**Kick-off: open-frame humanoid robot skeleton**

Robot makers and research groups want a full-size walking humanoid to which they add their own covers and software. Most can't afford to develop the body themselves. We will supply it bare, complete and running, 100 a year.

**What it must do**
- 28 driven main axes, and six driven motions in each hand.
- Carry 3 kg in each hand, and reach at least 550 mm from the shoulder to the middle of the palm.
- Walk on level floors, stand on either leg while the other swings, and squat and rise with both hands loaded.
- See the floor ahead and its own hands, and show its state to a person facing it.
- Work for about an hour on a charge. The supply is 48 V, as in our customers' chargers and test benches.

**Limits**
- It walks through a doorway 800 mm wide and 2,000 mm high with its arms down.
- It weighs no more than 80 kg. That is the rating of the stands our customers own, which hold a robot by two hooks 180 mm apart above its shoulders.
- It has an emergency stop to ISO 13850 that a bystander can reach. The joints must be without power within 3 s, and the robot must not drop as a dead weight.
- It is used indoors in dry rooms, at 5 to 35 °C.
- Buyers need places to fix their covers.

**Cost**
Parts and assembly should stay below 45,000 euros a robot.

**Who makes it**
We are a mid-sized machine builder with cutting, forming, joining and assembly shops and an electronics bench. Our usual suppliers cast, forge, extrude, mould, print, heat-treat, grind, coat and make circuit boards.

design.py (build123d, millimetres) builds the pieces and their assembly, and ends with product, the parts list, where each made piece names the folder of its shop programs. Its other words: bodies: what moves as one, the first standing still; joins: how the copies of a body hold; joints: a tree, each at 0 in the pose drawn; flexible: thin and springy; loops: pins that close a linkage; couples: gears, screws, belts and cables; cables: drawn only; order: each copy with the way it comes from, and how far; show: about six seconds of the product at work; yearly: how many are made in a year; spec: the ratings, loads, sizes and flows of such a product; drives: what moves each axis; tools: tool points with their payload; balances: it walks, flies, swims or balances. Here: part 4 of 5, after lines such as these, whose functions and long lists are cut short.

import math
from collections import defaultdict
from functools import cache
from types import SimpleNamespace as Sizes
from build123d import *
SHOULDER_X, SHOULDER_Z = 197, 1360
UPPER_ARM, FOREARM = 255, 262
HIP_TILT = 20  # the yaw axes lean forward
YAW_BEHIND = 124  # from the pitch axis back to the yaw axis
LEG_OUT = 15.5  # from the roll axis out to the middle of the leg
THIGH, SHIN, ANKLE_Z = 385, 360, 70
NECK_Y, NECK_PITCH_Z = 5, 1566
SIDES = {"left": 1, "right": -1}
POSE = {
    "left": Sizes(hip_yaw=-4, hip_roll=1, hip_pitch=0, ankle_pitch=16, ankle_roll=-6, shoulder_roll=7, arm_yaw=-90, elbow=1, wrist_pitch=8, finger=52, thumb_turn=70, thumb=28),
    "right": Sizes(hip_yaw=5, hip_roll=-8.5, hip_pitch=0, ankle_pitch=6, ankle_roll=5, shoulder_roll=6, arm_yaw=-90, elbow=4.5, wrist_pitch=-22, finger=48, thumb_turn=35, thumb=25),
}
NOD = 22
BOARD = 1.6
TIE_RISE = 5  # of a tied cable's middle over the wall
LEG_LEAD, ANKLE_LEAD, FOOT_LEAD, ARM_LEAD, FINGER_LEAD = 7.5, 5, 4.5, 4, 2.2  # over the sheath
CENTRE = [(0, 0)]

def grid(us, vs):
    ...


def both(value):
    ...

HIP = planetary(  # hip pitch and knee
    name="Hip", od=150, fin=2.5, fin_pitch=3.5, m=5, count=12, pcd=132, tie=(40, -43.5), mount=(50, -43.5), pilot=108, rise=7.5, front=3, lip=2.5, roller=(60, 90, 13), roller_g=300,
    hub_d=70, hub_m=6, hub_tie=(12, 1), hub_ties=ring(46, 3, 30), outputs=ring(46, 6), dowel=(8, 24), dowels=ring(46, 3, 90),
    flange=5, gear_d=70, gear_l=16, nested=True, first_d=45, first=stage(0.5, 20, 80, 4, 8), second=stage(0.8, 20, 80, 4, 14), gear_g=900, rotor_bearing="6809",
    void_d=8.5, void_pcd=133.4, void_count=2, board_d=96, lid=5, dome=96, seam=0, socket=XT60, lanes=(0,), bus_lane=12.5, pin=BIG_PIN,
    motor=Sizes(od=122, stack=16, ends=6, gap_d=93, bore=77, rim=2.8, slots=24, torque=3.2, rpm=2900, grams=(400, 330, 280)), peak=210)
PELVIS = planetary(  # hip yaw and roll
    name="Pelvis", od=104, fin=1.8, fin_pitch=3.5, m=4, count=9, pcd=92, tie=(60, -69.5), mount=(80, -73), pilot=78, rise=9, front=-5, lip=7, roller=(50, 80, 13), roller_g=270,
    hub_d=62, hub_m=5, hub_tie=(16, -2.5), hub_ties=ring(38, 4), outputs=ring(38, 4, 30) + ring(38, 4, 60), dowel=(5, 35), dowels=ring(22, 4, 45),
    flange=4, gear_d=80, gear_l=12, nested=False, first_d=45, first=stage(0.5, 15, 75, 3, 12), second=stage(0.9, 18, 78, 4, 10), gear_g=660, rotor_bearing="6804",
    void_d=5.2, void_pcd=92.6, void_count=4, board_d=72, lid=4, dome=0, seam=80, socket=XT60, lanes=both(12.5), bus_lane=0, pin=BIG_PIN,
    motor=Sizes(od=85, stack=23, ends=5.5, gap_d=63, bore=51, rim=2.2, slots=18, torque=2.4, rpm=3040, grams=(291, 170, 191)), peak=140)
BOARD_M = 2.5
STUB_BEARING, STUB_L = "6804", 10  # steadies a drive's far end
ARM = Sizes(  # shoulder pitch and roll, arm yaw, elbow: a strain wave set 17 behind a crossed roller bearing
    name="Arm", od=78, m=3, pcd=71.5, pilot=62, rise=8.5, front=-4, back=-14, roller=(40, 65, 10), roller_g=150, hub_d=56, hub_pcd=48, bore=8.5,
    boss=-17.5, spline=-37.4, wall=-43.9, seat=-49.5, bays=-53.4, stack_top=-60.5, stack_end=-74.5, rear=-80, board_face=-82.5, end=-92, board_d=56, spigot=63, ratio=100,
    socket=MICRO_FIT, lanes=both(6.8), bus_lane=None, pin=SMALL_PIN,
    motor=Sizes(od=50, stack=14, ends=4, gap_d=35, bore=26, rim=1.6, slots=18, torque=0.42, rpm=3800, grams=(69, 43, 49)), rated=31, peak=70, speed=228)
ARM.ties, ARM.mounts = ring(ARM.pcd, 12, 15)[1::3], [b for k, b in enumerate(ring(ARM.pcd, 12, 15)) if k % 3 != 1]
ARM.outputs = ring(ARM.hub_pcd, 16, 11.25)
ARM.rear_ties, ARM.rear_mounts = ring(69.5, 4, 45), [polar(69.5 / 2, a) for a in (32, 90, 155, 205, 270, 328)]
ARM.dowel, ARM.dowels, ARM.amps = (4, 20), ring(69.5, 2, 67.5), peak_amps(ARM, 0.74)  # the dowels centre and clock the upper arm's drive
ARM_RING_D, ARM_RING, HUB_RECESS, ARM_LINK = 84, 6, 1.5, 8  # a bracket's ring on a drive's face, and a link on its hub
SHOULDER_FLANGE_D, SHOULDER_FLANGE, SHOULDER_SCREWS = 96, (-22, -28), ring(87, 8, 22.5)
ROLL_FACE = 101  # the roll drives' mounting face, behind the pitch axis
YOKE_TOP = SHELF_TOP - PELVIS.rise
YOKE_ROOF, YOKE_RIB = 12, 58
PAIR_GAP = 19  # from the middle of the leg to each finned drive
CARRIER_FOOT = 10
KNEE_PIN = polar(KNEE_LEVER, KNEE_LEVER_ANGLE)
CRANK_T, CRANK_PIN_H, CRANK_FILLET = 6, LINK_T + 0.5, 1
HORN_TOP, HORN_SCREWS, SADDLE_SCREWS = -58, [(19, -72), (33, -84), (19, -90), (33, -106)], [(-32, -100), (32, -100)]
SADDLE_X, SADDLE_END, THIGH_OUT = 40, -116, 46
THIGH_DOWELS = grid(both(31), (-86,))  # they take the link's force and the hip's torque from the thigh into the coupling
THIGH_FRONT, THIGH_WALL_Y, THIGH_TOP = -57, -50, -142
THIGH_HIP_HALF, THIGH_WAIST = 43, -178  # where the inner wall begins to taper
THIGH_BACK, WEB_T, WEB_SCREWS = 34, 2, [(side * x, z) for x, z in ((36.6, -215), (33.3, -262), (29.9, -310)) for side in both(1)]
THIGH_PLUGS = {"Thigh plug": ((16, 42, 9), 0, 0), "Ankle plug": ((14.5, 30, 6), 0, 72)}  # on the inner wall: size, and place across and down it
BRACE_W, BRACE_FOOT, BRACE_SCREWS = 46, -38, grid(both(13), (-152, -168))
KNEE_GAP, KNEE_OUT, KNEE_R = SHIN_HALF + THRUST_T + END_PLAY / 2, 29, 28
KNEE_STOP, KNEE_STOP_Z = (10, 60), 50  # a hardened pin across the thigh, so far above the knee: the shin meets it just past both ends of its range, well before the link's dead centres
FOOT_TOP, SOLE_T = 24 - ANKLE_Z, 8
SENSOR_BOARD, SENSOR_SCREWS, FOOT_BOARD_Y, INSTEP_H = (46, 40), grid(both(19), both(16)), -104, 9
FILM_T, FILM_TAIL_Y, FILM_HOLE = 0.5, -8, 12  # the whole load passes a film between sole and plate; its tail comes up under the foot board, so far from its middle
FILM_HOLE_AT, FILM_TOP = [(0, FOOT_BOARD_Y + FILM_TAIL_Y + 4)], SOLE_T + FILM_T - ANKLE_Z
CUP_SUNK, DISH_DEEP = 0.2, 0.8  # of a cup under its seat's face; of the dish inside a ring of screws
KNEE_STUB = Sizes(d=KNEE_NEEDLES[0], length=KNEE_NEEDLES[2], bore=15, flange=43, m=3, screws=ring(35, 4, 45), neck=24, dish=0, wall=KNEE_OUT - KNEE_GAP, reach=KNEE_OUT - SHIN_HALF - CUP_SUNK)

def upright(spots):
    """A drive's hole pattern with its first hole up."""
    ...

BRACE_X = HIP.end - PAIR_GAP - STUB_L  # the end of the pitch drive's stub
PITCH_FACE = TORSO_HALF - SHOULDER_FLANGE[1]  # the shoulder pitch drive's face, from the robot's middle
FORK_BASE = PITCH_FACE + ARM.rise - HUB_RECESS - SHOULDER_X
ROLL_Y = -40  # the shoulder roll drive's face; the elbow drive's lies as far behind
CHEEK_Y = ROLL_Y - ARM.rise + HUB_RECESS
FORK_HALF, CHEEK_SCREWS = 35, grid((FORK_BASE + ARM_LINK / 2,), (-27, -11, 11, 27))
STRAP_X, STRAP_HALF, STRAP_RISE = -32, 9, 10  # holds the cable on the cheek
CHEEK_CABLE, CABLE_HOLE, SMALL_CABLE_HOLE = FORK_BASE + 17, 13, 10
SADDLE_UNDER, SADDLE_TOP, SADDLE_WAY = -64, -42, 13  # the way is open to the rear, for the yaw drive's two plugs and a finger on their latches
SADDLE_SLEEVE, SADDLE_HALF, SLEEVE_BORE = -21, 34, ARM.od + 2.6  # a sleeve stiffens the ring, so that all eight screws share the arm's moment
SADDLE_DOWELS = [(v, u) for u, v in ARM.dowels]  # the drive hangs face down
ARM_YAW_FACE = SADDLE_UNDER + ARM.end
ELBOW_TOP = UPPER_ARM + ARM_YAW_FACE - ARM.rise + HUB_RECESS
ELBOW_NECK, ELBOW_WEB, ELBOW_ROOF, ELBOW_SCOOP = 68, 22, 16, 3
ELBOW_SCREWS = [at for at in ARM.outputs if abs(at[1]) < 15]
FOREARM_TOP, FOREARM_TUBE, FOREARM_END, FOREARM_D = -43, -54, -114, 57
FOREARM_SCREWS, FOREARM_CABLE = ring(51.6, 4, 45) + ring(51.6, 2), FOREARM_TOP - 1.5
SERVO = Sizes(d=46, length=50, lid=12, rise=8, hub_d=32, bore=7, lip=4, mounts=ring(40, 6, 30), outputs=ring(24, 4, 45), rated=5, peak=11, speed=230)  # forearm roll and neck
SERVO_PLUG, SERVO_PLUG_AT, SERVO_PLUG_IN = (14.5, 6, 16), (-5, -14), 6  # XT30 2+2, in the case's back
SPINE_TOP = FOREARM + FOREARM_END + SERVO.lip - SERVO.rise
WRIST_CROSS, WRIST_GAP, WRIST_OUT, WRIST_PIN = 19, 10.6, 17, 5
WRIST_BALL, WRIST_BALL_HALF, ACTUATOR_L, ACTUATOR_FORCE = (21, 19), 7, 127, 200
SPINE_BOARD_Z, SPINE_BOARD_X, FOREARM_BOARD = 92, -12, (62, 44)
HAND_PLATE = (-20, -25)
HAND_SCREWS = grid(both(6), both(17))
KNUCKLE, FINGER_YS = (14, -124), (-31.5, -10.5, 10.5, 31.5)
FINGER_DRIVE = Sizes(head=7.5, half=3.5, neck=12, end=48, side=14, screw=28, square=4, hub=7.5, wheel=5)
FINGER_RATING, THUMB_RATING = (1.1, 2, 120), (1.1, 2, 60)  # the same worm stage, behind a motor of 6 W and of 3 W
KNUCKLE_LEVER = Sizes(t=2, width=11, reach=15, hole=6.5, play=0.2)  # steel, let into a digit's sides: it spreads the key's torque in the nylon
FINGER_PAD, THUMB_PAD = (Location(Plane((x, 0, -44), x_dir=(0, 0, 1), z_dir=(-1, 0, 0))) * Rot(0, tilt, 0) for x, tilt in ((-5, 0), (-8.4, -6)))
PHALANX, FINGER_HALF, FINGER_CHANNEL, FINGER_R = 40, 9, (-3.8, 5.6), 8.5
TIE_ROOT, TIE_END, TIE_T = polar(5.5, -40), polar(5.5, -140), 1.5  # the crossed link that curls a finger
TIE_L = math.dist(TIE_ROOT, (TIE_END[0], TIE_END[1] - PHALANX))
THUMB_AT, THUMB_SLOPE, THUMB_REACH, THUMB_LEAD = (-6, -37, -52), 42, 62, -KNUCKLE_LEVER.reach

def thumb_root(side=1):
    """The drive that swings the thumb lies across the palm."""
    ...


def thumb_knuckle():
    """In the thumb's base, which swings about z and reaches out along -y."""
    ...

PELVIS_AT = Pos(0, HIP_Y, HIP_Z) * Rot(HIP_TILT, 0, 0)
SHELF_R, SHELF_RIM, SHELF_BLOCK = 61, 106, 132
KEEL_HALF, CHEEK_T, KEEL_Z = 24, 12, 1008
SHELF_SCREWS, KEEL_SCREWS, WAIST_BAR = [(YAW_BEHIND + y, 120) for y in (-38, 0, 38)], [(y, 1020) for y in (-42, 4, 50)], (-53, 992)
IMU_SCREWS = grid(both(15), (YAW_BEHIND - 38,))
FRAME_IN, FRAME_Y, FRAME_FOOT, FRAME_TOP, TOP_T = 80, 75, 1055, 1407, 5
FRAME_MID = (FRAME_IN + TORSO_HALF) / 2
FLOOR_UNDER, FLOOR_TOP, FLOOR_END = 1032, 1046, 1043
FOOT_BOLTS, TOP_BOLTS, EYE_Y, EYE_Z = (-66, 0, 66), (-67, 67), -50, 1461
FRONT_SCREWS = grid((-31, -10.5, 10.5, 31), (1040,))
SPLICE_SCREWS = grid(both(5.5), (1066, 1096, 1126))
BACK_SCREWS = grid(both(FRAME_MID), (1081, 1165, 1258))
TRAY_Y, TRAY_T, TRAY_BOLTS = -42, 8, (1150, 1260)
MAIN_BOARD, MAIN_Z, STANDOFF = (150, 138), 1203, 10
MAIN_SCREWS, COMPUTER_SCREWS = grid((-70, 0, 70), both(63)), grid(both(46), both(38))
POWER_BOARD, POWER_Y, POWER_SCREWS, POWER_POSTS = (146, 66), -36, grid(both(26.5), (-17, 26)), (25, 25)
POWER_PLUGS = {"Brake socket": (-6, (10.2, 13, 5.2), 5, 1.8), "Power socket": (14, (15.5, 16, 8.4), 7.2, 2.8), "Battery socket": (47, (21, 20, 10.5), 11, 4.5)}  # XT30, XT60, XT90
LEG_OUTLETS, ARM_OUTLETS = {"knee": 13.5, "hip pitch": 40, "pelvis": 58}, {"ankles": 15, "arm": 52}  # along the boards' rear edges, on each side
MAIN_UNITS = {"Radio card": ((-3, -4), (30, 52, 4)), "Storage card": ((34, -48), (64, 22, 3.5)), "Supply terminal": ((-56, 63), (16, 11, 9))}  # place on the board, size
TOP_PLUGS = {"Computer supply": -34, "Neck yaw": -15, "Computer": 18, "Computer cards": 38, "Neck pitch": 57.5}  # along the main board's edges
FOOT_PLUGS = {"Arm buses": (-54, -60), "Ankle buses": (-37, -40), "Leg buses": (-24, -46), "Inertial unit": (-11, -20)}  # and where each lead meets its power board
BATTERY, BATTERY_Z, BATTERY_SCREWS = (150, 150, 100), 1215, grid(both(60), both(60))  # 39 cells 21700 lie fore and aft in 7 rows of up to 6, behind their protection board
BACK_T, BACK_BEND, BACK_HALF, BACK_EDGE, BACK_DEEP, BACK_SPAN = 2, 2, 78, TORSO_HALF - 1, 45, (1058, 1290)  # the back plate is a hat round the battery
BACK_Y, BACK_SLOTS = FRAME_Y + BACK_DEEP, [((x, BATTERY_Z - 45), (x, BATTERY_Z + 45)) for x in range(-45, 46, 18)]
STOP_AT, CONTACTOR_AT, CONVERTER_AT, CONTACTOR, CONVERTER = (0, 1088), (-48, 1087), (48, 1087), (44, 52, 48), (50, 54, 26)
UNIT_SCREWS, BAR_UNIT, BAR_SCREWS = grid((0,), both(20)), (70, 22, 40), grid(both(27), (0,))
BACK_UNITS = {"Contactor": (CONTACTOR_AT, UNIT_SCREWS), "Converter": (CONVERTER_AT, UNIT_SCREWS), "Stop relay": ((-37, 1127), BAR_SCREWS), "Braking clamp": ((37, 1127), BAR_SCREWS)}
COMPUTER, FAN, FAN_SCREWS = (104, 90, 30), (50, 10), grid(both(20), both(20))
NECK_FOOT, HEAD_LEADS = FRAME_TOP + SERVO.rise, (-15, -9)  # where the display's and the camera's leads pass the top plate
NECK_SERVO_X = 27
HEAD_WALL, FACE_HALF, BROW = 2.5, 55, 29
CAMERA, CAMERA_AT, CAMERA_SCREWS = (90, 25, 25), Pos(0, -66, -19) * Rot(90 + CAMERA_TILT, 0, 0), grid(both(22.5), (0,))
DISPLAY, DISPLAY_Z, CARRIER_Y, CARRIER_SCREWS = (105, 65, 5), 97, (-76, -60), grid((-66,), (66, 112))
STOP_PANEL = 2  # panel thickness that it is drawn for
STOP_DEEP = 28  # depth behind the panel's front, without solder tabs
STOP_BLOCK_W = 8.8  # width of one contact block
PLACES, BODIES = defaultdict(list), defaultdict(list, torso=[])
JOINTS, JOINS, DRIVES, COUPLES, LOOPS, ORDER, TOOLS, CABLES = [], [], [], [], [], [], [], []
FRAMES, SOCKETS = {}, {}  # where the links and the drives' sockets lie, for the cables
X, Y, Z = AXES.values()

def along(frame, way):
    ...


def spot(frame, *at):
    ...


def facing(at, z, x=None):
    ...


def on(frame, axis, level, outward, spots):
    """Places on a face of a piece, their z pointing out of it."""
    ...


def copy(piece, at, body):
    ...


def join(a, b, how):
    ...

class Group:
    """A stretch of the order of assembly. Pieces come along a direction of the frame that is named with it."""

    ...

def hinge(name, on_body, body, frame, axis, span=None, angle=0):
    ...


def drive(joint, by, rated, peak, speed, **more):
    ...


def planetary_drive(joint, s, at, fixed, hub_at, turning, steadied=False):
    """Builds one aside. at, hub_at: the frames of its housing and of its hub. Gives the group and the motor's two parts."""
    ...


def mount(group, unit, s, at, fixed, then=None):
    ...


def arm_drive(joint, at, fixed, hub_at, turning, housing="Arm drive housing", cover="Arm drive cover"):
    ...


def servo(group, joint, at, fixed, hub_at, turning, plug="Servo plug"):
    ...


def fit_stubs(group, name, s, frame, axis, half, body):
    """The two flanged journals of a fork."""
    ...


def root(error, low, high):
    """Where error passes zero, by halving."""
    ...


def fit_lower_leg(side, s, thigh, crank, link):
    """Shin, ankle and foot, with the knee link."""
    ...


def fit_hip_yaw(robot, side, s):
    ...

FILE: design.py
def fit_leg(robot, side, s):
    pose, name, yoke = POSE[side], lambda part: f"{side} {part}", FRAMES[f"{side} yoke"]
    hip = hinge(name("hip roll"), name("yoke"), name("hip"), yoke * Pos(0, -YAW_BEHIND, 0), -s * Y, (-20, 40), pose.hip_roll)
    pair = hip * Pos(s * LEG_OUT, 0, 0)
    thigh = hinge(name("hip pitch"), name("hip"), name("thigh"), pair * Rot(-HIP_TILT, 0, 0), -X, (-30, 100), pose.hip_pitch)
    crank = hinge(name("knee crank"), name("thigh"), name("knee crank"), thigh, X)
    link = hinge(name("knee link"), name("knee crank"), name("knee link"), crank * Pos(0, *KNEE_PIN), X)
    ahead = along(thigh, -200 * Y)
    turn = Rot(0, 0, 90 - 90 * s)  # the right leg takes the left leg's symmetric pieces turned round

    robot.put("Hip yoke", yoke, name("yoke"), -Z)
    robot.screws(PELVIS.hub_m, 20, on(yoke, "z", YOKE_TOP - YOKE_ROOF, -1, PELVIS.outputs), name("yoke"))
    at = yoke * facing((0, ROLL_FACE - YAW_BEHIND, 0), -Y, Z)
    unit, motor = planetary_drive(name("hip roll"), PELVIS, at, name("yoke"), hip * facing((0, ROLL_FACE, 0), -Y, X), name("hip"))
    drive(name("hip roll"), motor, PELVIS.rated, PELVIS.peak, PELVIS.speed)
    mount(robot, unit, PELVIS, at, name("yoke"))

    robot.put("Hip carrier", hip, name("hip"), -Y)
    robot.screws(PELVIS.hub_m, 20, on(hip, "y", ROLL_FACE - PELVIS.rise - CARRIER_FOOT, -1, PELVIS.outputs), name("hip"))

    inner = facing((-s * PAIR_GAP, 0, 0), s * X, Y)
    unit, motor = planetary_drive(name("hip pitch"), HIP, pair * inner, name("hip"), thigh * facing((-s * PAIR_GAP, 0, 0), s * X, Z), name("thigh"), steadied=True)
    drive(name("hip pitch"), motor, HIP.rated, HIP.peak, HIP.speed)
    mount(robot, unit, HIP, pair * inner, name("hip"), then=ahead)
    coupling = robot.put("Knee coupling", thigh * turn, name("thigh"), X)
    robot.screws(HIP.hub_m, 16, on(thigh * turn, "x", HIP.rise - PAIR_GAP + CRANK_T, 1, upright(HIP.outputs)), name("thigh"), "Sunk")
    frame = robot.put(f"{side.title()} thigh", thigh, name("thigh"), -Y)
    robot.dowels(HIP.dowel, on(thigh * turn, "x", THIGH_OUT - HIP.dowel[1], 1, THIGH_DOWELS), name("thigh"), coupling)
    robot.screws(5, 12, on(thigh, "y", THIGH_FRONT + 3, -1, [(s * u, v) for u, v in HORN_SCREWS]), name("thigh"))
    robot.screws(5, 16, on(thigh, "x", s * THIGH_OUT, s, SADDLE_SCREWS), name("thigh"))
    robot.put("Thigh web", thigh * facing((0, THIGH_BACK, 0), Y, -X), name("thigh"), Z)
    robot.screws(3, 8, on(thigh, "y", THIGH_BACK + WEB_T, 1, WEB_SCREWS), name("thigh"))
    bow = Group(name("brace"))  # its bearing is pressed in on the bench; the stub then lines it up before its screws are tightened
    brace = bow.put("Thigh brace", thigh * turn, name("thigh"))
    rings = bow.bearing(STUB_BEARING, thigh * turn * facing((BRACE_X, 0, 0), X), name("hip"), name("thigh"), -Z)
    robot.take(bow, thigh * turn, -X, (15, ahead))
    robot.screws(5, 14, on(thigh * turn, "x", BRACE_FOOT - 7, -1, BRACE_SCREWS), name("thigh"))
    JOINS.extend([[rings[0], f"Pitch drive cover-{len(PLACES['Pitch drive cover'])}", "glue"], [rings[1], brace, "press"]])

    wall = math.degrees(math.atan2(THIGH_HIP_HALF - KNEE_OUT, THIGH - 22 + THIGH_WAIST))
    FRAMES[name("plug")] = thigh * turn * Pos(-THIGH_HIP_HALF, -s * 44, THIGH_WAIST) * Rot(0, -wall, 0) * facing((0, 0, -32), -X, Y)
    places = {piece: FRAMES[name("plug")] * Pos(s * across, down, 0) for piece, (_, across, down) in THIGH_PLUGS.items()}
    places["Cable tie"] = FRAMES[name("plug")] * Pos(s * 3, 118, 0) * Rot(0, 0, 90)
    for piece, place in places.items():
        FRAMES[name(piece)] = place
        join(robot.put(piece, place, name("thigh"), Z, travel=15), frame, "glue")

    robot.take(fit_lower_leg(side, s, thigh, crank, link), thigh, -Z, 460)
    fit_stubs(robot, "Knee journal", KNEE_STUB, thigh * Pos(0, 0, -THIGH), "x", KNEE_OUT, name("thigh"))
    robot.dowels(KNEE_STOP, on(thigh * turn, "x", -KNEE_STOP[1] / 2, 1, [(0, KNEE_STOP_Z - THIGH)]), name("thigh"), frame, travel=70)
    at, hub = thigh * facing((s * PAIR_GAP, 0, 0), -s * X, Y), crank * facing((s * PAIR_GAP, 0, 0), -s * X, (0, *KNEE_PIN))
    unit, motor = planetary_drive(name("knee crank"), HIP, at, name("thigh"), hub, name("knee crank"))
    drive(name("knee"), motor, HIP.rated, HIP.peak, HIP.speed)
    unit.put("Knee crank", hub * Pos(0, 0, HIP.rise), name("knee crank"), Z)
    unit.screws(HIP.hub_m, 16, on(hub, "z", HIP.rise + CRANK_T, 1, HIP.outputs), name("knee crank"), "Sunk")
    mount(robot, unit, HIP, at, name("thigh"))


def finger_drive(group, joint, at, fixed, finger, body, way=None):
    """The drive, before its finger. at, finger: their frames at the knuckle."""
    kind, rating = ("Thumb", THUMB_RATING) if "thumb" in joint else ("Finger", FINGER_RATING)
    drive(joint, group.step([copy(f"{kind} drive case", at, fixed), copy(f"{kind} drive wheel", finger, body)], way and at, way, 60), *rating)


def drive_screw(group, at, body):
    group.screws(2, 8, on(at, "x", FINGER_DRIVE.side / 2 + 3.2, 1, [(0, FINGER_DRIVE.screw)]), body)


def fit_key(group, at, body, digit, sides=both(1)):
    """A knuckle's key, along y, and the levers on its ends."""
    join(group.put("Knuckle key", at, body, Y, travel=25), digit, "glue")
    for side in sides:
        join(group.put("Knuckle lever", at * facing((0, side * (FINGER_HALF - KNUCKLE_LEVER.t), 0), side * Y, -side * X), body, Z, travel=10), digit, "glue")


def fit_hand(side, s, hand):
    pose, group, body = POSE[side], Group(f"{side} hand"), f"{side} hand"
    own = hand * Rot(0, 0, 90 - 90 * s)  # the back of the hand is +x
    palm = group.put(f"{side.title()} palm", own, body)
    join(group.put("Hand controller", own, body, Z), palm, "glue")
    for k, y in enumerate(FINGER_YS):
        name, knuckle = f"{side} {('index', 'middle', 'ring', 'little')[k]} finger", own * Pos(KNUCKLE[0], s * y, KNUCKLE[1])
        near = hinge(name, body, name, knuckle, Y, (0, 80), pose.finger)
        stud, joint = knuckle * Pos(TIE_ROOT[0], 0, TIE_ROOT[1]), near * Pos(0, 0, -PHALANX)
        curl = root(lambda a: (stud.position - (joint * Rot(0, a, 0) * Pos(TIE_END[0], 0, TIE_END[1])).position).length - TIE_L, -10, 100)
        far = hinge(f"{name} curl", name, f"{name} tip", joint, Y, angle=curl)
        pin = far * Pos(TIE_END[0], 0, TIE_END[1])
        hinge(f"{name} link", body, f"{name} link", stud, Y)
        LOOPS.append({"between": [f"{name} link", f"{name} tip"], "at": spot(pin), "axis": along(knuckle, Y)})
        finger = Group(name)
        finger_drive(finger, name, knuckle, body, near, name)
        middle = finger.put("Middle phalanx", far, f"{name} tip", -Y, travel=20)
        join(end := finger.put("Fingertip", far, f"{name} tip", -Z, travel=20), middle, "glue")
        join(finger.put("Finger pad", far * FINGER_PAD, f"{name} tip", Z, travel=6), end, "glue")
        join(finger.put("Tie pin", pin * facing((0, -2.5, 0), Y), f"{name} tip", Z, travel=20), middle, "glue")
        finger.put("Finger tie", facing((stud * Pos(0, FINGER_DRIVE.half + 0.2, 0)).position, along(knuckle, Y), pin.position - stud.position), f"{name} link", Z, travel=20)
        phalanx = finger.put("Phalanx", near, name, X, travel=30)
        fit_key(finger, near, name, phalanx)
        join(finger.put("Finger pin", joint * facing((0, -FINGER_HALF, 0), Y), name, Z, travel=25), phalanx, "glue")
        group.take(finger, knuckle, -Z, 60)
        drive_screw(group, knuckle, body)

    name, thumb, pivot = f"{side} thumb", Group(f"{side} thumb"), own * thumb_root(s)
    base = hinge(f"{name} swing", body, f"{name} base", own * Pos(THUMB_AT[0], s * THUMB_AT[1], THUMB_AT[2]) * Rot(0, 0, 90 - 90 * s), -s * Z, (0, 85), pose.thumb_turn)
    knuckle = base * thumb_knuckle()
    tip = hinge(name, f"{name} base", name, knuckle, Y, (0, 70), pose.thumb)
    JOINTS[-1]["after"] = {f"{side} index finger": -pose.finger}  # with the finger bent, the thumb closes on it in a pinch
    holder = thumb.put("Thumb base", base, f"{name} base")
    finger_drive(thumb, name, knuckle, f"{name} base", tip, name, -Z)
    drive_screw(thumb, knuckle, f"{name} base")
    end = thumb.put("Thumb", tip, name, -Z, travel=30)
    fit_key(thumb, tip, name, end)
    join(thumb.put("Finger pad", tip * THUMB_PAD, name, Z, travel=6), end, "glue")
    finger_drive(thumb, f"{name} swing", pivot, body, base * Rot(90, 0, 0), f"{name} base", Z)
    fit_key(thumb, base * Rot(90, 0, 0) * Rot(0, 180, 0), f"{name} base", holder, (1,))
    group.take(thumb, pivot, -Z, 60)
    drive_screw(group, pivot, body)
    flange = group.put("Hand flange", own, body, Z)
    group.screws(2.9, 13, on(own, "z", HAND_PLATE[0], 1, HAND_SCREWS), body, "Tapping")
    group.bushes("Small cable bush", on(own, "z", HAND_PLATE[0], 1, CENTRE), body, flange)
    TOOLS.append({"on": palm, "at": spot(own, -25, 0, -110), "payload_kg": 3})
    return group, flange


def fit_wrist(group, side, s, spine, spine_copy):
    name, turn = lambda part: f"{side} {part}", Rot(0, 0, 90 - 90 * s)
    cross = hinge(name("wrist pitch"), name("spine"), name("wrist cross"), spine, s * Y, (-35, 35), POSE[side].wrist_pitch)
    hand = hinge(name("wrist yaw"), name("wrist cross"), name("hand"), cross, X, (-35, 35))
    (palm, flange), block = fit_hand(side, s, hand), Group(name("wrist cross"))
    cube = block.put("Wrist cross", cross, name("wrist cross"))
    block.bushes("Wrist bush", [cross * facing(axis * way * WRIST_CROSS / 2, axis * way) for axis in (X, Y) for way in both(1)], name("wrist cross"), cube)
    palm.take(block, hand, Z)
    join(palm.put("Long wrist pin", hand * turn * facing((-WRIST_OUT, 0, 0), X), name("hand"), -Z, travel=45), flange, "press")
    group.take(palm, spine, -Z)
    for way in both(1):
        join(group.put("Wrist pin", spine * facing((0, way * WRIST_OUT, 0), -way * Y), name("spine"), -Z, travel=25), spine_copy, "press")
    # Each axis has its whole range; where both are far out at once, the actuators' stroke ends first.
    for which, way, joint, other, lever in (("front", -1, "wrist pitch", "wrist yaw", WRIST_BALL[0]), ("rear", 1, "wrist yaw", "wrist pitch", WRIST_BALL[1])):
        case, rod, at = name(f"{which} actuator"), name(f"{which} actuator rod"), (s * WRIST_BALL[0], way * WRIST_BALL[1])
        top, low = spine * Pos(*at, ACTUATOR_L), hand * Pos(*at, 0)
        up = (top.position - low.position).normalized()
        across = Vector(along(spine, Y)).cross(up).normalized()
        FRAMES[case] = facing(top.position, up, across)
        parts = group.step([copy("Wrist actuator case", FRAMES[case], case), copy("Wrist actuator rod", facing(low.position, up, across), rod),
                            copy("Wrist actuator ball", top * facing((0, 0, 0), Y), name("spine")), copy("Wrist actuator ball", low * facing((0, 0, 0), Y), name("hand"))], spine, way * Y, 40)
        group.screws(3, 20, on(top, "y", way * WRIST_BALL_HALF, way, CENTRE), name("spine"))
        group.screws(3, 20, on(low, "y", way * WRIST_BALL_HALF, way, CENTRE), name("hand"))
        JOINTS.append({"name": case, "type": "ball", "on": name("spine"), "moves": case, "at": spot(top), "axis": list(up)})
        JOINTS.append({"name": rod, "type": "slide", "on": case, "moves": rod, "at": spot(low), "axis": list(-up)})
        LOOPS.append({"between": [rod, name("hand")], "type": "ball", "at": spot(low), "axis": list(up)})
        drive(name(joint), parts[:2], ACTUATOR_FORCE * lever / 1000, 2 * ACTUATOR_FORCE * lever / 1000, 115, **{"with": name(other)})


def fit_arm(robot, side, s):
    pose, name, flip = POSE[side], lambda part: f"{side} {part}", Rot(0, 90 - 90 * s, 0)
    shoulder = hinge(name("shoulder pitch"), "torso", name("shoulder"), Pos(s * SHOULDER_X, 0, SHOULDER_Z), -X, (-170, 170))
    upper = hinge(name("shoulder roll"), name("shoulder"), name("upper arm"), shoulder, -s * Y, (-10, 120), pose.shoulder_roll)
    elbow = hinge(name("arm yaw"), name("upper arm"), name("elbow"), upper * Pos(0, 0, -UPPER_ARM), s * Z, (-120 - pose.arm_yaw, 120 - pose.arm_yaw))
    forearm = hinge(name("elbow"), name("elbow"), name("forearm"), elbow, s * Y, (0, 120), pose.elbow)
    spine = hinge(name("forearm roll"), name("forearm"), name("spine"), forearm * Pos(0, 0, -FOREARM), s * Z, (-120, 120))

    at = facing((s * PITCH_FACE, 0, SHOULDER_Z), s * X, -Z)
    robot.take(arm_drive(name("shoulder pitch"), at, "torso", shoulder * facing((s * (PITCH_FACE - SHOULDER_X), 0, 0), s * X, Y), name("shoulder"), "Shoulder drive housing", "Shoulder drive cover")[0], at, Z)
    robot.screws(4, 16, on(at, "z", SHOULDER_FLANGE[0], 1, SHOULDER_SCREWS), "torso")
    stay = Group(name("shoulder fork"))  # its bearing is pressed in on the bench; the roll drive's stub slides into it
    fork = stay.put("Shoulder fork", shoulder * flip, name("shoulder"))
    rings = stay.bearing(STUB_BEARING, shoulder * facing((0, ROLL_Y - ARM.end + STUB_L, 0), -Y), name("upper arm"), name("shoulder"), -Z)
    robot.take(stay, shoulder * flip, X)
    robot.screws(3, 12, on(shoulder * flip, "x", FORK_BASE + ARM_LINK, 1, ARM.outputs[::2]), name("shoulder"))
    robot.bushes("Cable bush", on(shoulder * flip, "x", FORK_BASE + ARM_LINK, 1, CENTRE), name("shoulder"), fork)

    arm = Group(name("upper arm"))
    saddle = arm.put("Arm saddle", upper, name("upper arm"))
    arm.dowels(ARM.dowel, on(upper, "z", SADDLE_UNDER + ARM.dowel[1] - 8, -1, SADDLE_DOWELS), name("upper arm"), saddle)
    at = upper * facing((0, 0, ARM_YAW_FACE), -Z, Y)
    arm.take(arm_drive(name("arm yaw"), at, name("upper arm"), elbow * facing((0, 0, UPPER_ARM + ARM_YAW_FACE), -Z, X), name("elbow"), cover="Upper arm drive cover")[0], at, Z)
    for in_sleeve in (False, True):
        spots = [(u, v) for u, v in upright(ARM.rear_mounts) if (v < SADDLE_SLEEVE) == in_sleeve]
        arm.screws(ARM.m, 40, on(upper, "z", SADDLE_TOP, 1, spots), name("upper arm"), then=along(upper, 80 * Y) if in_sleeve else None)
    at = upper * facing((0, ROLL_Y, 0), -Y, s * X)
    unit, cover = arm_drive(name("shoulder roll"), at, name("upper arm"), shoulder * facing((0, ROLL_Y, 0), -Y, X), name("shoulder"), cover="Roll drive cover")
    arm.take(unit, at, -Z)
    arm.screws(ARM.m, 16, on(at, "z", ARM_RING, 1, ARM.mounts), name("upper arm"), "Sunk")
    robot.take(arm, shoulder, -Y, 130)
    JOINS.extend([[rings[0], cover, "glue"], [rings[1], fork, "press"]])
    cheek = robot.put("Shoulder cheek", shoulder * flip, name("shoulder"), -Y)
    for piece, x, sunk_by in (("Cable bush", 0, DISH_DEEP), ("Small cable bush", CHEEK_CABLE, 0)):
        robot.bushes(piece, on(shoulder * flip, "y", CHEEK_Y - ARM_LINK + sunk_by, -1, [(x, 0)]), name("shoulder"), cheek)
    robot.screws(3, 12, on(shoulder, "y", CHEEK_Y - ARM_LINK, -1, ARM.outputs), name("shoulder"))
    robot.screws(4, 16, on(shoulder * flip, "y", CHEEK_Y - ARM_LINK, -1, CHEEK_SCREWS), name("shoulder"))
    robot.put("Cable strap", strap := shoulder * flip * facing((STRAP_X, CHEEK_Y - ARM_LINK, 0), -Y, X), name("shoulder"), Z, travel=20)
    robot.screws(3, 8, on(strap, "z", 1.5, 1, grid((0,), both(STRAP_HALF))), name("shoulder"))

    bracket = robot.put(f"{side.title()} elbow bracket", elbow, name("elbow"), -Z)
    robot.bushes("Cable bush", on(elbow, "z", ELBOW_TOP - ELBOW_ROOF, -1, CENTRE), name("elbow"), bracket)
    robot.screws(3, 20, on(elbow, "z", ELBOW_TOP - ELBOW_ROOF, -1, ELBOW_SCREWS), name("elbow"), then=-100 * Z)
    at = elbow * facing((0, -ROLL_Y, 0), Y, Z)
    robot.take(arm_drive(name("elbow"), at, name("elbow"), forearm * facing((0, -ROLL_Y, 0), Y, X), name("forearm"))[0], at, -Z)
    robot.screws(ARM.m, 16, on(at, "z", ARM_RING, 1, ARM.mounts), name("elbow"), "Sunk")

    lower, lip, own = Group(name("forearm")), FOREARM_END + SERVO.lip, spine * Rot(0, 0, 90 - 90 * s)
    lower.put("Forearm housing", forearm, name("forearm"))
    servo(lower, name("forearm roll"), forearm * facing((0, 0, lip), -Z, X), name("forearm"), spine * facing((0, 0, FOREARM + lip), -Z, X), name("spine"), "Angled servo plug")
    lower.screws(2.5, 10, on(forearm, "z", FOREARM_END, -1, SERVO.mounts), name("forearm"))
    bracket = lower.put("Forearm bracket", forearm, name("forearm"), Z)
    for piece, z in (("Cable bush", 0), ("Small cable bush", FOREARM_CABLE)):
        lower.bushes(piece, on(forearm, "y", ARM_LINK - CHEEK_Y, 1, [(0, z)]), name("forearm"), bracket)
    lower.screws(2.5, 12, on(forearm, "z", FOREARM_TUBE + 6, 1, FOREARM_SCREWS), name("forearm"))
    bone = lower.put("Forearm spine", own, name("spine"), -Z)
    lower.screws(3, 12, on(own, "z", SPINE_TOP - 5, -1, SERVO.outputs), name("spine"))
    lower.put("Forearm board", board := own * facing((SPINE_BOARD_X, 0, SPINE_BOARD_Z), -X, Z), name("spine"), Z)
    lower.screws(BOARD_M, 6, on(board, "z", BOARD, 1, SENSOR_SCREWS), name("spine"))
    fit_wrist(lower, side, s, spine, bone)
    robot.take(lower, forearm, Y, 130)
    robot.screws(3, 12, on(forearm, "y", ARM_LINK - CHEEK_Y, 1, ARM.outputs[::2]), name("forearm"))


def fit_pelvis(robot):
    robot.put("Pelvis shelf", PELVIS_AT, "torso")
    robot.put("Inertial unit", PELVIS_AT * Pos(0, IMU_SCREWS[0][1], SHELF_BLOCK), "torso", Z)
    robot.screws(3, 6, on(PELVIS_AT, "z", SHELF_BLOCK + 2, 1, IMU_SCREWS), "torso")
    for s in both(1):
        robot.put("Waist cheek", Pos(s * (KEEL_HALF + CHEEK_T / 2), 0, 0), "torso", Z, PELVIS_AT)
        robot.screws(6, 20, on(PELVIS_AT, "x", s * (KEEL_HALF + CHEEK_T), s, SHELF_SCREWS), "torso")
    robot.put("Waist bar", Pos(0, *WAIST_BAR), "torso", -Y)
    for s in both(1):
        robot.screws(5, 20, on(Pos(), "x", s * (KEEL_HALF + CHEEK_T), s, [WAIST_BAR]), "torso")
    for side, s in SIDES.items():
        fit_hip_yaw(robot, side, s)


def fit_torso():
    here, body, frame = Pos(), "torso", Group("torso frame")
    frame.put("Torso floor", here, body)
    for s in both(1):
        frame.put("Side frame", Rot(0, 0, 90 - 90 * s), body, Z)
    frame.screws(5, 20, on(here, "z", FLOOR_END, -1, grid(both(FRAME_MID), FOOT_BOLTS)), body)
    level, posts = FLOOR_TOP, [(u, v + POWER_Y) for u, v in POWER_SCREWS]
    for length, piece, plugs in zip(POWER_POSTS, ("Leg power board", "Arm power board"), (POWER_PLUGS, {})):
        frame.step([copy(f"Standoff M3x{length}", at, body) for at in on(here, "z", level, 1, posts)], here, Z, 10)
        board = frame.put(piece, Pos(0, POWER_Y, level + length), body, Z)
        level += length + BOARD
        for socket, (x, size, _, _) in plugs.items():
            join(frame.put(socket, Pos(x, POWER_Y - POWER_BOARD[1] / 2 + size[1] / 2, level), body, Z), board, "solder")
    frame.screws(3, 6, on(here, "z", level, 1, posts), body)

    chest, tray = Group("chest"), facing((0, TRAY_Y, MAIN_Z), -Y, X)
    chest.put("Chest tray", tray, body)
    chest.put("Computer", computer := tray * Pos(0, 0, -TRAY_T) * Rot(180, 0, 0), body, Z)
    chest.put("Fan", computer * Pos(0, 0, COMPUTER[2]), body, Z)  # it draws the air past the battery and blows it out along the fins
    chest.screws(3, 16, on(computer, "z", COMPUTER[2] + FAN[1], 1, FAN_SCREWS), body)
    chest.screws(3, 14, on(tray, "z", 0, 1, COMPUTER_SCREWS), body)
    chest.step([copy(f"Standoff M3x{STANDOFF}", at, body) for at in on(tray, "z", 0, 1, MAIN_SCREWS)], tray, Z, 10)
    board = chest.put("Main board", tray * Pos(0, 0, STANDOFF), body, Z)
    chest.screws(3, 6, on(tray, "z", STANDOFF + BOARD, 1, MAIN_SCREWS), body)
    for piece, (at, _) in MAIN_UNITS.items():  # the two cards plug into sockets that are soldered in
        join(chest.put(piece, tray * Pos(*at, STANDOFF + BOARD), body, Z), board, "solder")
    frame.take(chest, here, -Y)
    for s in both(1):
        frame.screws(4, 16, on(here, "x", s * FRAME_MID, s, grid((TRAY_Y + TRAY_T / 2,), TRAY_BOLTS)), body)
        frame.put("Splice plate", plate := facing((s * FRAME_MID, -FRAME_Y, SPLICE_SCREWS[1][1]), -Y, X), body, Z)
        frame.screws(3, 8, on(plate, "z", 4, 1, [(u, v - SPLICE_SCREWS[1][1]) for u, v in SPLICE_SCREWS]), body)
    frame.put("Front plate", facing((0, -FRAME_Y, FRONT_SCREWS[0][1]), -Y, X), body, Z)
    frame.screws(4, 12, on(here, "y", -FRAME_Y - 4, -1, FRONT_SCREWS), body)

    back, plate = Group("back"), facing((0, FRAME_Y, 0), Y, -X)
    back.put("Back plate", plate, body)
    crown = plate * Pos(0, 0, BACK_DEEP)
    for piece, (at, screws) in {"Battery": ((0, BATTERY_Z), BATTERY_SCREWS), **BACK_UNITS}.items():
        back.put(piece, crown * Pos(*at, 0) * Rot(180, 0, 0), body, Z)
        back.screws(5 if piece == "Battery" else 4, 8, on(crown * Pos(*at, 0), "z", BACK_T, 1, screws), body)
    button = crown * Pos(*STOP_AT, STOP_PANEL)
    back.step([copy("Stop button body", button, body), copy("Stop button head", button, body)], button, Z)
    back.put("Stop button nut", button, body, -Z)
    back.put("Stop button contacts", button, body, -Z)
    frame.take(back, here, Y)
    frame.screws(4, 8, on(here, "y", FRAME_Y + BACK_T, 1, BACK_SCREWS), body)
    return frame


def fit_waist(robot, frame):
    robot.take(frame, Pos(), Z)
    for s in both(1):
        robot.screws(6, 20, on(Pos(), "x", s * (KEEL_HALF + CHEEK_T), s, KEEL_SCREWS), "torso")


def fit_head(robot):
    here, top, head = Pos(), Group("top"), Group("head")
    neck = hinge("neck yaw", "torso", "neck", Pos(0, NECK_Y, 0), Z, (-60, 60))
    skull = hinge("neck pitch", "neck", "head", neck * Pos(0, 0, NECK_PITCH_Z), X, (-25, 25), NOD)
    top.put("Top plate", Pos(0, 0, FRAME_TOP), "torso")
    servo(top, "neck yaw", at := Pos(0, NECK_Y, FRAME_TOP), "torso", neck * Pos(0, 0, FRAME_TOP), "neck")
    top.screws(2.5, 10, on(at, "z", TOP_T, 1, SERVO.mounts), "torso")
    robot.take(top, here, Z)
    robot.screws(4, 12, on(here, "z", FRAME_TOP + TOP_T, 1, grid(both(FRAME_MID), TOP_BOLTS)), "torso")
    for x in both(FRAME_MID):
        eye = Group(f"eye bolt at {x:g}")
        eye.put("Eye bolt", Pos(x, EYE_Y, EYE_Z), "torso")
        eye.put("Jam nut", Pos(x, EYE_Y, FRAME_TOP + TOP_T), "torso", -Z, travel=25)
        robot.take(eye, here, Z, 25)
    robot.put("Neck", neck, "neck", Z)
    robot.screws(3, 12, robot.washers(3, on(neck, "z", NECK_FOOT + 6, 1, SERVO.outputs), "neck"), "neck")
    face = facing((NECK_SERVO_X, 0, 0), X, Y)
    servo(robot, "neck pitch", at := neck * Pos(0, 0, NECK_PITCH_Z) * face, "neck", skull * face, "head")
    robot.screws(2.5, 10, robot.washers(2.5, on(at, "z", SERVO.lip, 1, SERVO.mounts), "neck"), "neck")
    head.put("Head frame", skull, "head")
    head.step([copy(piece, skull * CAMERA_AT, "head") for piece in ("Depth camera", "Camera window")], skull * CAMERA_AT, Z)
    head.screws(3, 6, head.washers(3, on(skull * CAMERA_AT, "z", -CAMERA[2] - 3, -1, CAMERA_SCREWS), "head"), "head")
    carrier = head.put("Display carrier", skull, "head", -Y)
    join(head.put("Display", skull * facing((0, CARRIER_Y[0] + DISPLAY[2], DISPLAY_Z), -Y, X), "head", Z), carrier, "glue")
    for s in both(1):
        head.screws(2.9, 13, on(skull, "x", s * (FACE_HALF + 4), s, CARRIER_SCREWS), "head", "Tapping")
    robot.take(head, skull, Z)
    robot.screws(3, 12, robot.washers(3, on(skull, "x", NECK_SERVO_X + SERVO.rise + 6, 1, SERVO.outputs), "head"), "head")


ROBOT = Group("robot")
fit_pelvis(ROBOT)
fit_waist(ROBOT, fit_torso())
for side, sign in SIDES.items():
    fit_leg(ROBOT, side, sign)
    fit_arm(ROBOT, side, sign)
fit_head(ROBOT)
ORDER += ROBOT.steps


# ---------------------------------------------------------------- cables
BLACK_LEAD, RED_LEAD, WHITE_LEAD = "black rubber", "#c0281e plastic", "white plastic"
BOARD_LEVELS = [FLOOR_TOP + sum(POWER_POSTS[:k + 1]) + (k + 1) * BOARD for k in range(len(POWER_POSTS))]


def via(body, at, way, s=1, frame=None):
    """A point of a cable's way, as on the left side."""
    frame = frame or FRAMES.get(body, Pos())
    return [body, spot(frame, s * at[0], *at[1:]), along(frame, Vector(s * way[0], *way[1:]).normalized())]


def port(joint, lane, sense, out=0):
    """One of a drive's sockets. sense: 1 where the cable starts, -1 where it ends. out: a point so far before it."""
    body, frame, s = SOCKETS[joint]
    return via(body, (out, s.lanes[0 if lane < 0 else -1], -s.socket.h / 2), (sense, 0, 0), frame=frame)


def cable(d, *through, finish=BLACK_LEAD):
    CABLES.append({"d": d, "finish": finish, "through": list(through)})


def outlet(level, x):
    """A limb's plug at the rear edge of a power board."""
    return via("torso", (x, POWER_Y + POWER_BOARD[1] / 2, BOARD_LEVELS[level] + (4.5, 3)[level]), (0, 1, 0))


def tied(body, place, sense=1):
    """The way through a cable tie."""
    return via(body, (0, 0, TIE_RISE), (sense, 0, 0), frame=FRAMES[place])

def wire_leg(side, s):
    name = lambda part: f"{side} {part}"
    at = lambda part, *where: via(name(part), *where, s)
    torso, pelvis = lambda *where: via("torso", *where, s), lambda *where: via("torso", *where, s, PELVIS_AT)
    plug = lambda piece, end: via(name("thigh"), (0, end * THIGH_PLUGS[piece][0][1] / 2, THIGH_PLUGS[piece][0][2] / 2 + 0.3), (0, 1, 0), frame=FRAMES[name(piece)])
    down = lambda y, under: [torso((5.7, y, 1046), (0, 0.05, -1)), torso((5.7, y + 3, 1010), (0, 0.25, -1)), pelvis((5.7, under, 126), (0, 0.1, -1)), pelvis((5.7, under + 2, 84), (0, 0, -1))]
    yaw, roll, pitch, knee, upper, lower = map(name, ("hip yaw", "hip roll", "hip pitch", "knee crank", "upper ankle crank", "lower ankle crank"))
    cable(LEG_LEAD, outlet(0, s * LEG_OUTLETS["pelvis"]), torso((47, 24, 1050), (-0.2, 0.2, -1)), torso((50, 30, 1022), (0.45, 0.15, -1)), port(yaw, -s, -1))
    cable(LEG_LEAD, port(yaw, s, 1), pelvis((44, 161, 163), (0, 1, -0.35)), pelvis((74, 212, 122), (0.4, 0.3, -1)), at("yoke", (-14, 78, 66), (0, -1, -0.6)), port(roll, -s, -1))
    cable(LEG_LEAD, outlet(0, s * LEG_OUTLETS["hip pitch"]), torso((23, 34, 1074), (-0.7, 0.6, -0.3)), *down(46, 134), pelvis((12, 150, 20), (0.1, 0.1, -1)), at("hip", (-78, 118, -22), (0.3, -1, 0)), port(pitch, s, -1))
    cable(LEG_LEAD, outlet(0, s * LEG_OUTLETS["knee"]), *down(23, 112), torso((8, 58, 860), (0, -0.5, -1)), torso((7, 10, 745), (0, -0.4, -1)), at("thigh", (-72, -40, -138), (0.6, -0.2, -0.8)), plug("Thigh plug", -1))
    cable(LEG_LEAD, plug("Thigh plug", 1), at("thigh", (-49, -18, -257), (0, 1, 0)), at("thigh", (-48, 38, -215), (0.3, 0.6, 1)), at("thigh", (8, 62, -140), (1, 0.3, 1)), at("thigh", (70, 92, -32), (0.2, 0.1, 1)), port(knee, s, -1))
    cable(ANKLE_LEAD, outlet(1, s * ARM_OUTLETS["ankles"]), torso((7, 28, 1082), (-0.15, 0.3, -1)), *down(34, 123), torso((6, 72, 855), (0, -0.4, -1)), torso((4, 22, 725), (0, -0.4, -1)),
          at("thigh", (-74, -44, -205), (0.5, -0.3, -1)), plug("Ankle plug", -1))
    cable(ANKLE_LEAD, plug("Ankle plug", 1), tied(name("thigh"), name("Cable tie")), at("thigh", (-47, -30, -368), (0, 0, -1)), at("shin", (-24, -44, -34), (0.6, -0.3, -1)), at("shin", (18, -68, -88), (0.6, -0.2, -1)), port(upper, s, -1, out=22), port(upper, s, -1))
    cable(ANKLE_LEAD, port(upper, -s, 1), port(upper, -s, 1, out=22), at("shin", (20, -66, -152), (-0.6, 0, -1)), at("shin", (-24, -66, -188), (-0.6, 0, -1)), port(lower, -s, -1, out=22), port(lower, -s, -1))
    board = (0, FOOT_BOARD_Y + 16, FOOT_TOP + INSTEP_H + 6)
    cable(FOOT_LEAD, port(lower, s, 1), at("shin", (-33, -58, -244), (0, 0, -1)), tied(name("shin"), name("shin tie")), at("shin", (-34, -24, -326), (-0.5, -0.1, -1)),  # a bow beside the ankle: the slack for toes down and full roll
          at("foot", (-48, -31, -8), (-0.1, -0.3, -1)), at("foot", (-24, -44, -34), (1, -0.25, -0.1)), at("foot", (0, -68, -31), (0.1, -1, 0)), at("foot", board, (0, -1, 0)))
    tail = FOOT_BOARD_Y + FILM_TAIL_Y
    cable(FILM_T, at("foot", (0, tail + 4, FILM_TOP), (0, 0, 1)), at("foot", (0, tail, FOOT_TOP + INSTEP_H), (0, 0, 1)), finish=WHITE_LEAD)


def wire_arm(side, s):
    name = lambda part: f"{side} {part}"
    at = lambda part, *where: via(name(part), *where, s)
    torso, end, front, rear = lambda *where: via("torso", *where, s), PITCH_FACE + ARM.end, CHEEK_Y - ARM_LINK, ROLL_Y - ARM.end + STUB_L
    pitch, roll, yaw, elbow = map(name, ("shoulder pitch", "shoulder roll", "arm yaw", "elbow"))
    cable(ARM_LEAD, outlet(1, s * ARM_OUTLETS["arm"]), torso((64, 12, 1116), (0.3, 0, 1)), torso((68, -2, 1160), (0, -0.2, 1)), torso((66, -8, 1255), (0, 0, 1)), torso((46, -8, 1305), (-0.3, 0.1, 1)), port(pitch, -s, -1))
    cable(ARM_LEAD, port(pitch, s, 1), torso((28, 8, 1312), (-1, 0, 0)), torso((15, 3, 1334), (0, 0, 1)), torso((end + 2, 0, SHOULDER_Z), (1, 0, 0)), torso((PITCH_FACE, 0, SHOULDER_Z), (1, 0, 0)),
          at("shoulder", (FORK_BASE + 3, 0, 0), (1, 0, 0)), at("shoulder", (CHEEK_CABLE - 1, -14, 0), (0, -1, 0)), at("shoulder", (CHEEK_CABLE, front + 4, 0), (0.1, -1, 0)),
          at("shoulder", (STRAP_X + 2, front - STRAP_RISE, 0), (1, 0, 0)), at("shoulder", (-14, front - STRAP_RISE, 0), (1, 0, 0)), at("shoulder", (0, front + 4, 0), (0, 1, 0)),
          at("upper arm", (0, rear + 1, 0), (0, 1, 0)), at("upper arm", (24, rear + 20, 3), (1, 0, 0)), at("upper arm", (51, rear + 2, 6.8), (0, -1, 0)), port(roll, s, -1, out=14), port(roll, s, -1))
    cable(ARM_LEAD, port(roll, -s, 1), port(roll, -s, 1, out=10), at("upper arm", (49, 54, -24), (0, 0.4, -1)), at("upper arm", (26, 68, -58), (-1, 0, -0.6)), port(yaw, s, -1, out=22), port(yaw, s, -1))
    cable(ARM_LEAD, port(yaw, -s, 1), at("upper arm", (-9, 50, -71), (-0.1, 1, -0.1)), at("upper arm", (-7, 63, -58), (0.3, 0, 1)), at("upper arm", (-2, 50, -46), (0.1, -1, 0)), at("upper arm", (0, 14, -47), (0, -1, 0)),
          at("upper arm", (0, 0, SADDLE_UNDER + 2), (0, 0, -1)), at("elbow", (0, 0, ELBOW_TOP - ELBOW_ROOF), (0, 0, -1)), at("elbow", (-3, -26, 58), (-0.1, -1, -0.3)), port(elbow, -s, -1, out=14), port(elbow, -s, -1))
    face, low = ARM.end - ROLL_Y, FOREARM_CABLE
    plug = lambda side, way: via(name("forearm"), (2, side * SERVO_PLUG[1] / 2, SERVO_PLUG[2] - 2.5), way, frame=FRAMES[name("forearm roll plug")])
    cable(ARM_LEAD, port(elbow, s, 1), at("elbow", (7, face - 9, 38), (0, -1, 0)), at("elbow", (3, face - 21, 18), (-0.2, 0.1, -1)), at("elbow", (0, face, 0), (0, 1, 0)), at("forearm", (0, -front, 0), (0, 1, 0)),
          at("forearm", (0, 16 - front, -22), (0, 0, -1)), at("forearm", (0, -front, low), (0, -1, 0)), at("forearm", (0, -front - 10, low), (0, -1, 0)), plug(1, (0, -1, 0)))
    board, under, (length, width) = SPINE_BOARD_X - BOARD - 3, SPINE_TOP - 5, FOREARM_BOARD
    cable(3.5, plug(-1, (0.3, -1, 0)), at("forearm", (0, -0.5, FOREARM_END + SERVO.lip + SERVO.length - 5), (0, 0, -1)), at("spine", (0, 0, under), (0, 0, -1)), at("spine", (-8, -10, under - 12), (-1, -0.7, -0.1)), at("spine", (board - 4, -9, SPINE_BOARD_Z + length / 2 - 9), (0.2, 0.5, -1)))
    for which, way in (("front", -1), ("rear", 1)):
        cable(2.5, at("spine", (board, way * (width / 2 - 3), SPINE_BOARD_Z + 6), (0, way, 0)), at("spine", (-6, way * 32, SPINE_BOARD_Z + 6), (1, 0, 0)), via(name(f"{which} actuator"), (-12, 0, -30), (1, 0, 0), s), finish=RED_LEAD)
    cable(3, at("spine", (board, 0, SPINE_BOARD_Z - length / 2), (0, 0, -1)), at("spine", (-17, -16, 30), (0, -0.5, -1)), at("hand", (-4, -27, -2), (0.3, 0, -1)), at("hand", (0, -10, -13), (0, 1, 0)), at("hand", (0, 0, -24), (0, 0, -1)), at("hand", (6.5, 0, -40), (0.3, 0, -1)))
    x, top = KNUCKLE[0], KNUCKLE[1] + FINGER_DRIVE.end
    for y in FINGER_YS:
        way, level = math.copysign(1, y), -68 if abs(y) > 20 else -70.5
        cable(FINGER_LEAD, at("hand", (9, y / 7, -58), (1, 0, -1.2)), at("hand", (x - 1.5, y / 7 + 4 * way, level), (0, way, -0.3)), at("hand", (x - 1, y, top), (0, way * 0.4, -1)))
    cable(FINGER_LEAD, at("hand", (4, 0, THUMB_AT[2]), (-1, 0, 0)), at("hand", (THUMB_AT[0] + FINGER_DRIVE.side / 2, 0, THUMB_AT[2]), (-1, 0, 0)))
    cable(FINGER_LEAD, at("hand", (5.5, -9, -41), (0, -1, 0)), at("hand", (5.5, -30, -41), (0, -1, 0)), at("hand", (-5, -44, -37), (-1, -0.4, 0.2)),
          via(name("thumb base"), (0, THUMB_LEAD, 11), (0, 0, -1)), via(name("thumb base"), (0, THUMB_LEAD, -8.5), (0, 0, -1)))


def wire_torso():
    at, neck, head = (lambda *where, body=body: via(body, *where) for body in ("torso", "neck", "head"))
    board, top, foot, mouth = TRAY_Y - STANDOFF - BOARD - 4, MAIN_Z + MAIN_BOARD[1] / 2, MAIN_Z - MAIN_BOARD[1] / 2, POWER_Y - POWER_BOARD[1] / 2
    low, high = (level + 4 for level in BOARD_LEVELS)
    battery, servo_end, over = BATTERY_Z - BATTERY[1] / 2, FRAME_TOP - SERVO.length, 1125
    contactor, converter, bars, computer = BACK_Y - CONTACTOR[2], BACK_Y - CONVERTER[2], BACK_Y - BAR_UNIT[2], (TRAY_Y + TRAY_T + 7, MAIN_Z + COMPUTER[1] / 2)
    brake, link, feed = (x for x, *_ in POWER_PLUGS.values())
    arch = lambda x: [at((x, mouth, low), (0, -1, 0)), at((x, mouth - 22, (low + over) / 2), (0, 0, 1)), at((x, mouth, over), (0, 1, 0)), at((x, 0, over), (0, 1, 0))]
    cable(6.5, at((22, 44, battery), (0, 0, -1)), at((33, contactor, 1098), (0, 1, 0)), finish=RED_LEAD)
    cable(6.5, *arch(feed - 5.5), at((44, contactor, 1098), (0, 1, 0)), finish=RED_LEAD)
    cable(6.5, *arch(feed + 5.5), at((53, 22, 1121), (0, 1, 0)), at((53, 42, battery), (0, 0, 1)))
    cable(4.5, *arch(brake), at((-30, bars, over), (0, 1, 0)), finish=WHITE_LEAD)
    for k in both(1):
        x = link + 3.6 * k
        cable(3.6, at((x, mouth, low), (0, -1, 0)), at((x, mouth - 13, (low + high) / 2), (0, 0, 1)), at((x, mouth, high), (0, 1, 0)), finish=RED_LEAD if k < 0 else WHITE_LEAD)
    cable(2.5, at((8, 66, battery), (0, 0, -1)), at((8, bars, 1131), (0, 1, 0)), finish=RED_LEAD)
    for x in both(STOP_BLOCK_W / 2):  # a twin lead from each of the stop button's contacts to its channel of the relay
        cable(3, at((x, BACK_Y - STOP_DEEP - 4, STOP_AT[1] + 6), (0, -1, 0)), at((x + 6, 66, 1108), (0.3, 0, 1)), at((x + 12, bars, 1122), (0, 1, 0)), finish=WHITE_LEAD)
    cable(2, at((66, bars, 1126), (0, -1, 0)), at((64, 62, 1116), (0, 0, -1)), at((62, contactor, 1106), (0, 1, 0)), finish=WHITE_LEAD)
    cable(2, at((30, bars, 1133), (0, -1, 0)), at((30, 0, 1133), (0, -1, 0)), at((30, computer[0], MAIN_Z - COMPUTER[1] / 2), (0, 0, 1)), finish=WHITE_LEAD)
    cable(2, at((FAN[0] / 2, 1, MAIN_Z), (1, 0, 0)), at((58, -4, MAIN_Z), (1, -0.6, 0)), at((COMPUTER[0] / 2, computer[0], MAIN_Z), (-1, 0, 0)), finish=RED_LEAD)
    for k in both(1):
        finish, terminal = RED_LEAD if k > 0 else BLACK_LEAD, MAIN_UNITS["Supply terminal"][0]
        cable(2.5, at((-40 + 2 * k, 62, battery), (0, 0, -1)), at((-40 + 2 * k, converter, 1096), (0, 1, 0)), finish=finish)
        cable(2.5, at((-60 + 2 * k, converter, 1104), (0, -1, 0)), at((-60 + 2 * k, 20, 1128), (0, -1, 0.2)), at((-62 + 2 * k, -24, 1150), (-0.2, -0.2, 1)), at((-75, -24 + 2 * k, 1200), (0, 0, 1)), at((-72, -27 + 2 * k, top + 8), (0.2, -0.2, 1)),
              at((-63 + 3 * k, -43, top + 26), (0.3, -1, 0)), at((terminal[0] + 3 * k, board, top), (0, 0, -1)), finish=finish)
    for (start, x), z, reach in zip(FOOT_PLUGS.values(), (high, high, low, low), (12, 8, 20, 11)):
        cable(2.5, at((start, board, foot), (0, 0, -1)), at((x - 3, mouth - reach, (foot + z) / 2 - 6), (0, 0, -1)), at((x, mouth, z - 1), (0.2, 1, 0)), finish=WHITE_LEAD)
    for plug, finish in (("Computer", BLACK_LEAD), ("Computer cards", BLACK_LEAD), ("Computer supply", RED_LEAD)):
        x = TOP_PLUGS[plug]
        cable(4, at((x, board, top), (0, 0, 1)), at((x - 2, -42, top + 18), (-0.1, 1, 0)), at((x - 4, *computer), (0, 0, -1)), finish=finish)
    cable(3, via("torso", (0, IMU_SCREWS[0][1], SHELF_BLOCK + 9), (0, 0, 1), frame=PELVIS_AT), at((0, 15.5, 1020), (0, 0, 1)), at((0, 14.5, 1060), (0, -0.1, 1)), outlet(0, 0)[:2] + [[0, -1, 0]])
    plug = lambda body, joint: via(body, (0, 0, SERVO_PLUG[2]), (0, 0, -1), frame=FRAMES[f"{joint} plug"])
    cable(4, at((TOP_PLUGS["Neck yaw"], board, top), (0, 0, 1)), at((-14, -24, top + 38), (0, 0.8, 0.6)), plug("torso", "neck yaw"))
    cable(4, at((TOP_PLUGS["Neck pitch"], board, top), (0, 0, 1)), at((44, -18, top + 36), (-0.8, 0.4, 0.8)), at((0, NECK_Y, servo_end - 6), (0, 0, 1)), neck((0, 0, NECK_FOOT + 28), (0, 0, 1)),
          neck((2, 24, 1488), (-0.1, 1, 0.4)), neck((-16, 38, 1516), (-0.6, 0, 1)), neck((-48, 10, NECK_PITCH_Z - 16), (0, -1, 0.2)), plug("neck", "neck pitch"))
    ends = {"Display": [head((-40, 26, 20), (0, -0.2, 1)), head((-26, -30, 140), (0.2, -1, 0)), head((-20, -50, 122), (0, -0.3, -1)), head((-20, CARRIER_Y[0] + DISPLAY[2], DISPLAY_Z + 12), (0, -1, 0))],
            "Camera": [head((-36, 30, 12), (0, -0.4, 1)), head((-38, -10, 27), (0, -1, -0.2)), via("head", (-36.5, 0, -CAMERA[2]), (0, 0, 1), frame=FRAMES["head"] * CAMERA_AT)]}
    for x, end in zip(HEAD_LEADS, ends.values()):  # with their moulded plugs on: through the top plate's rear window, and in a loop behind the collar
        cable(3.5, at((x + 14, *computer), (0, 0, 1)), at((x + 8, -4, top + 34), (-0.2, 1, 0.7)), at((x, 46, servo_end + 10), (0, 0.2, 1)), at((x, 54, FRAME_TOP + 2), (0, 0.25, 1)),
              neck((x - 2, 80, 1462), (0, 0, 1)), neck((x - 12, 52, 1519), (-0.3, -0.5, 1)), *end)


for side, sign in SIDES.items():
    wire_leg(side, sign)
    wire_arm(side, sign)
wire_torso()


def stride(swing, stand):
    return {f"{swing} hip pitch": 55, f"{swing} knee": 80, f"{swing} ankle pitch": 5, f"{stand} hip pitch": 0, f"{stand} knee": 0, f"{stand} ankle pitch": 0,
            f"{stand} shoulder pitch": 40, f"{swing} shoulder pitch": -25}


def each(**angles):
    return {f"{side} {joint.replace('_', ' ')}": angle for side in SIDES for joint, angle in angles.items()}


def grip(angle):
    return each(index_finger=angle, middle_finger=angle, ring_finger=angle, little_finger=angle)


SHOW = [
    {"move": {**each(shoulder_roll=24, arm_yaw=80, elbow=45, wrist_pitch=0, wrist_yaw=0, thumb=-20, knee=0, ankle_pitch=0, ankle_roll=0), **grip(-40), "neck pitch": -NOD}, "seconds": 0.8},
    {"move": {**stride("left", "right"), "left hip roll": 8, "left hip yaw": 14, "left ankle roll": 10, "neck yaw": 40}, "seconds": 1.1},
    {"move": {**stride("right", "left"), "left hip roll": 0, "left hip yaw": 0, "left ankle roll": 0, "right hip roll": 14, "right hip yaw": 10, "right ankle roll": -10, "neck yaw": -40}, "seconds": 1.2},
    {"move": {**each(hip_pitch=0, knee=0, ankle_pitch=0, hip_roll=0, hip_yaw=0, ankle_roll=0, shoulder_pitch=50, shoulder_roll=12, elbow=55, forearm_roll=60, wrist_pitch=10, wrist_yaw=15, thumb_swing=5), "neck yaw": 0, "neck pitch": 0}, "seconds": 1.1},
    {"move": {**each(elbow=100, forearm_roll=0, wrist_pitch=0, wrist_yaw=-15, thumb=-10), **grip(-5), "neck pitch": -NOD - 10}, "seconds": 0.9},
    {"move": {**each(shoulder_pitch=0, shoulder_roll=14, arm_yaw=0, elbow=0, wrist_yaw=0, thumb=0, thumb_swing=0), **grip(0), "neck pitch": 0}, "seconds": 1},
]

def copies(piece, shape):
    return [place * shape for place in PLACES[piece]]
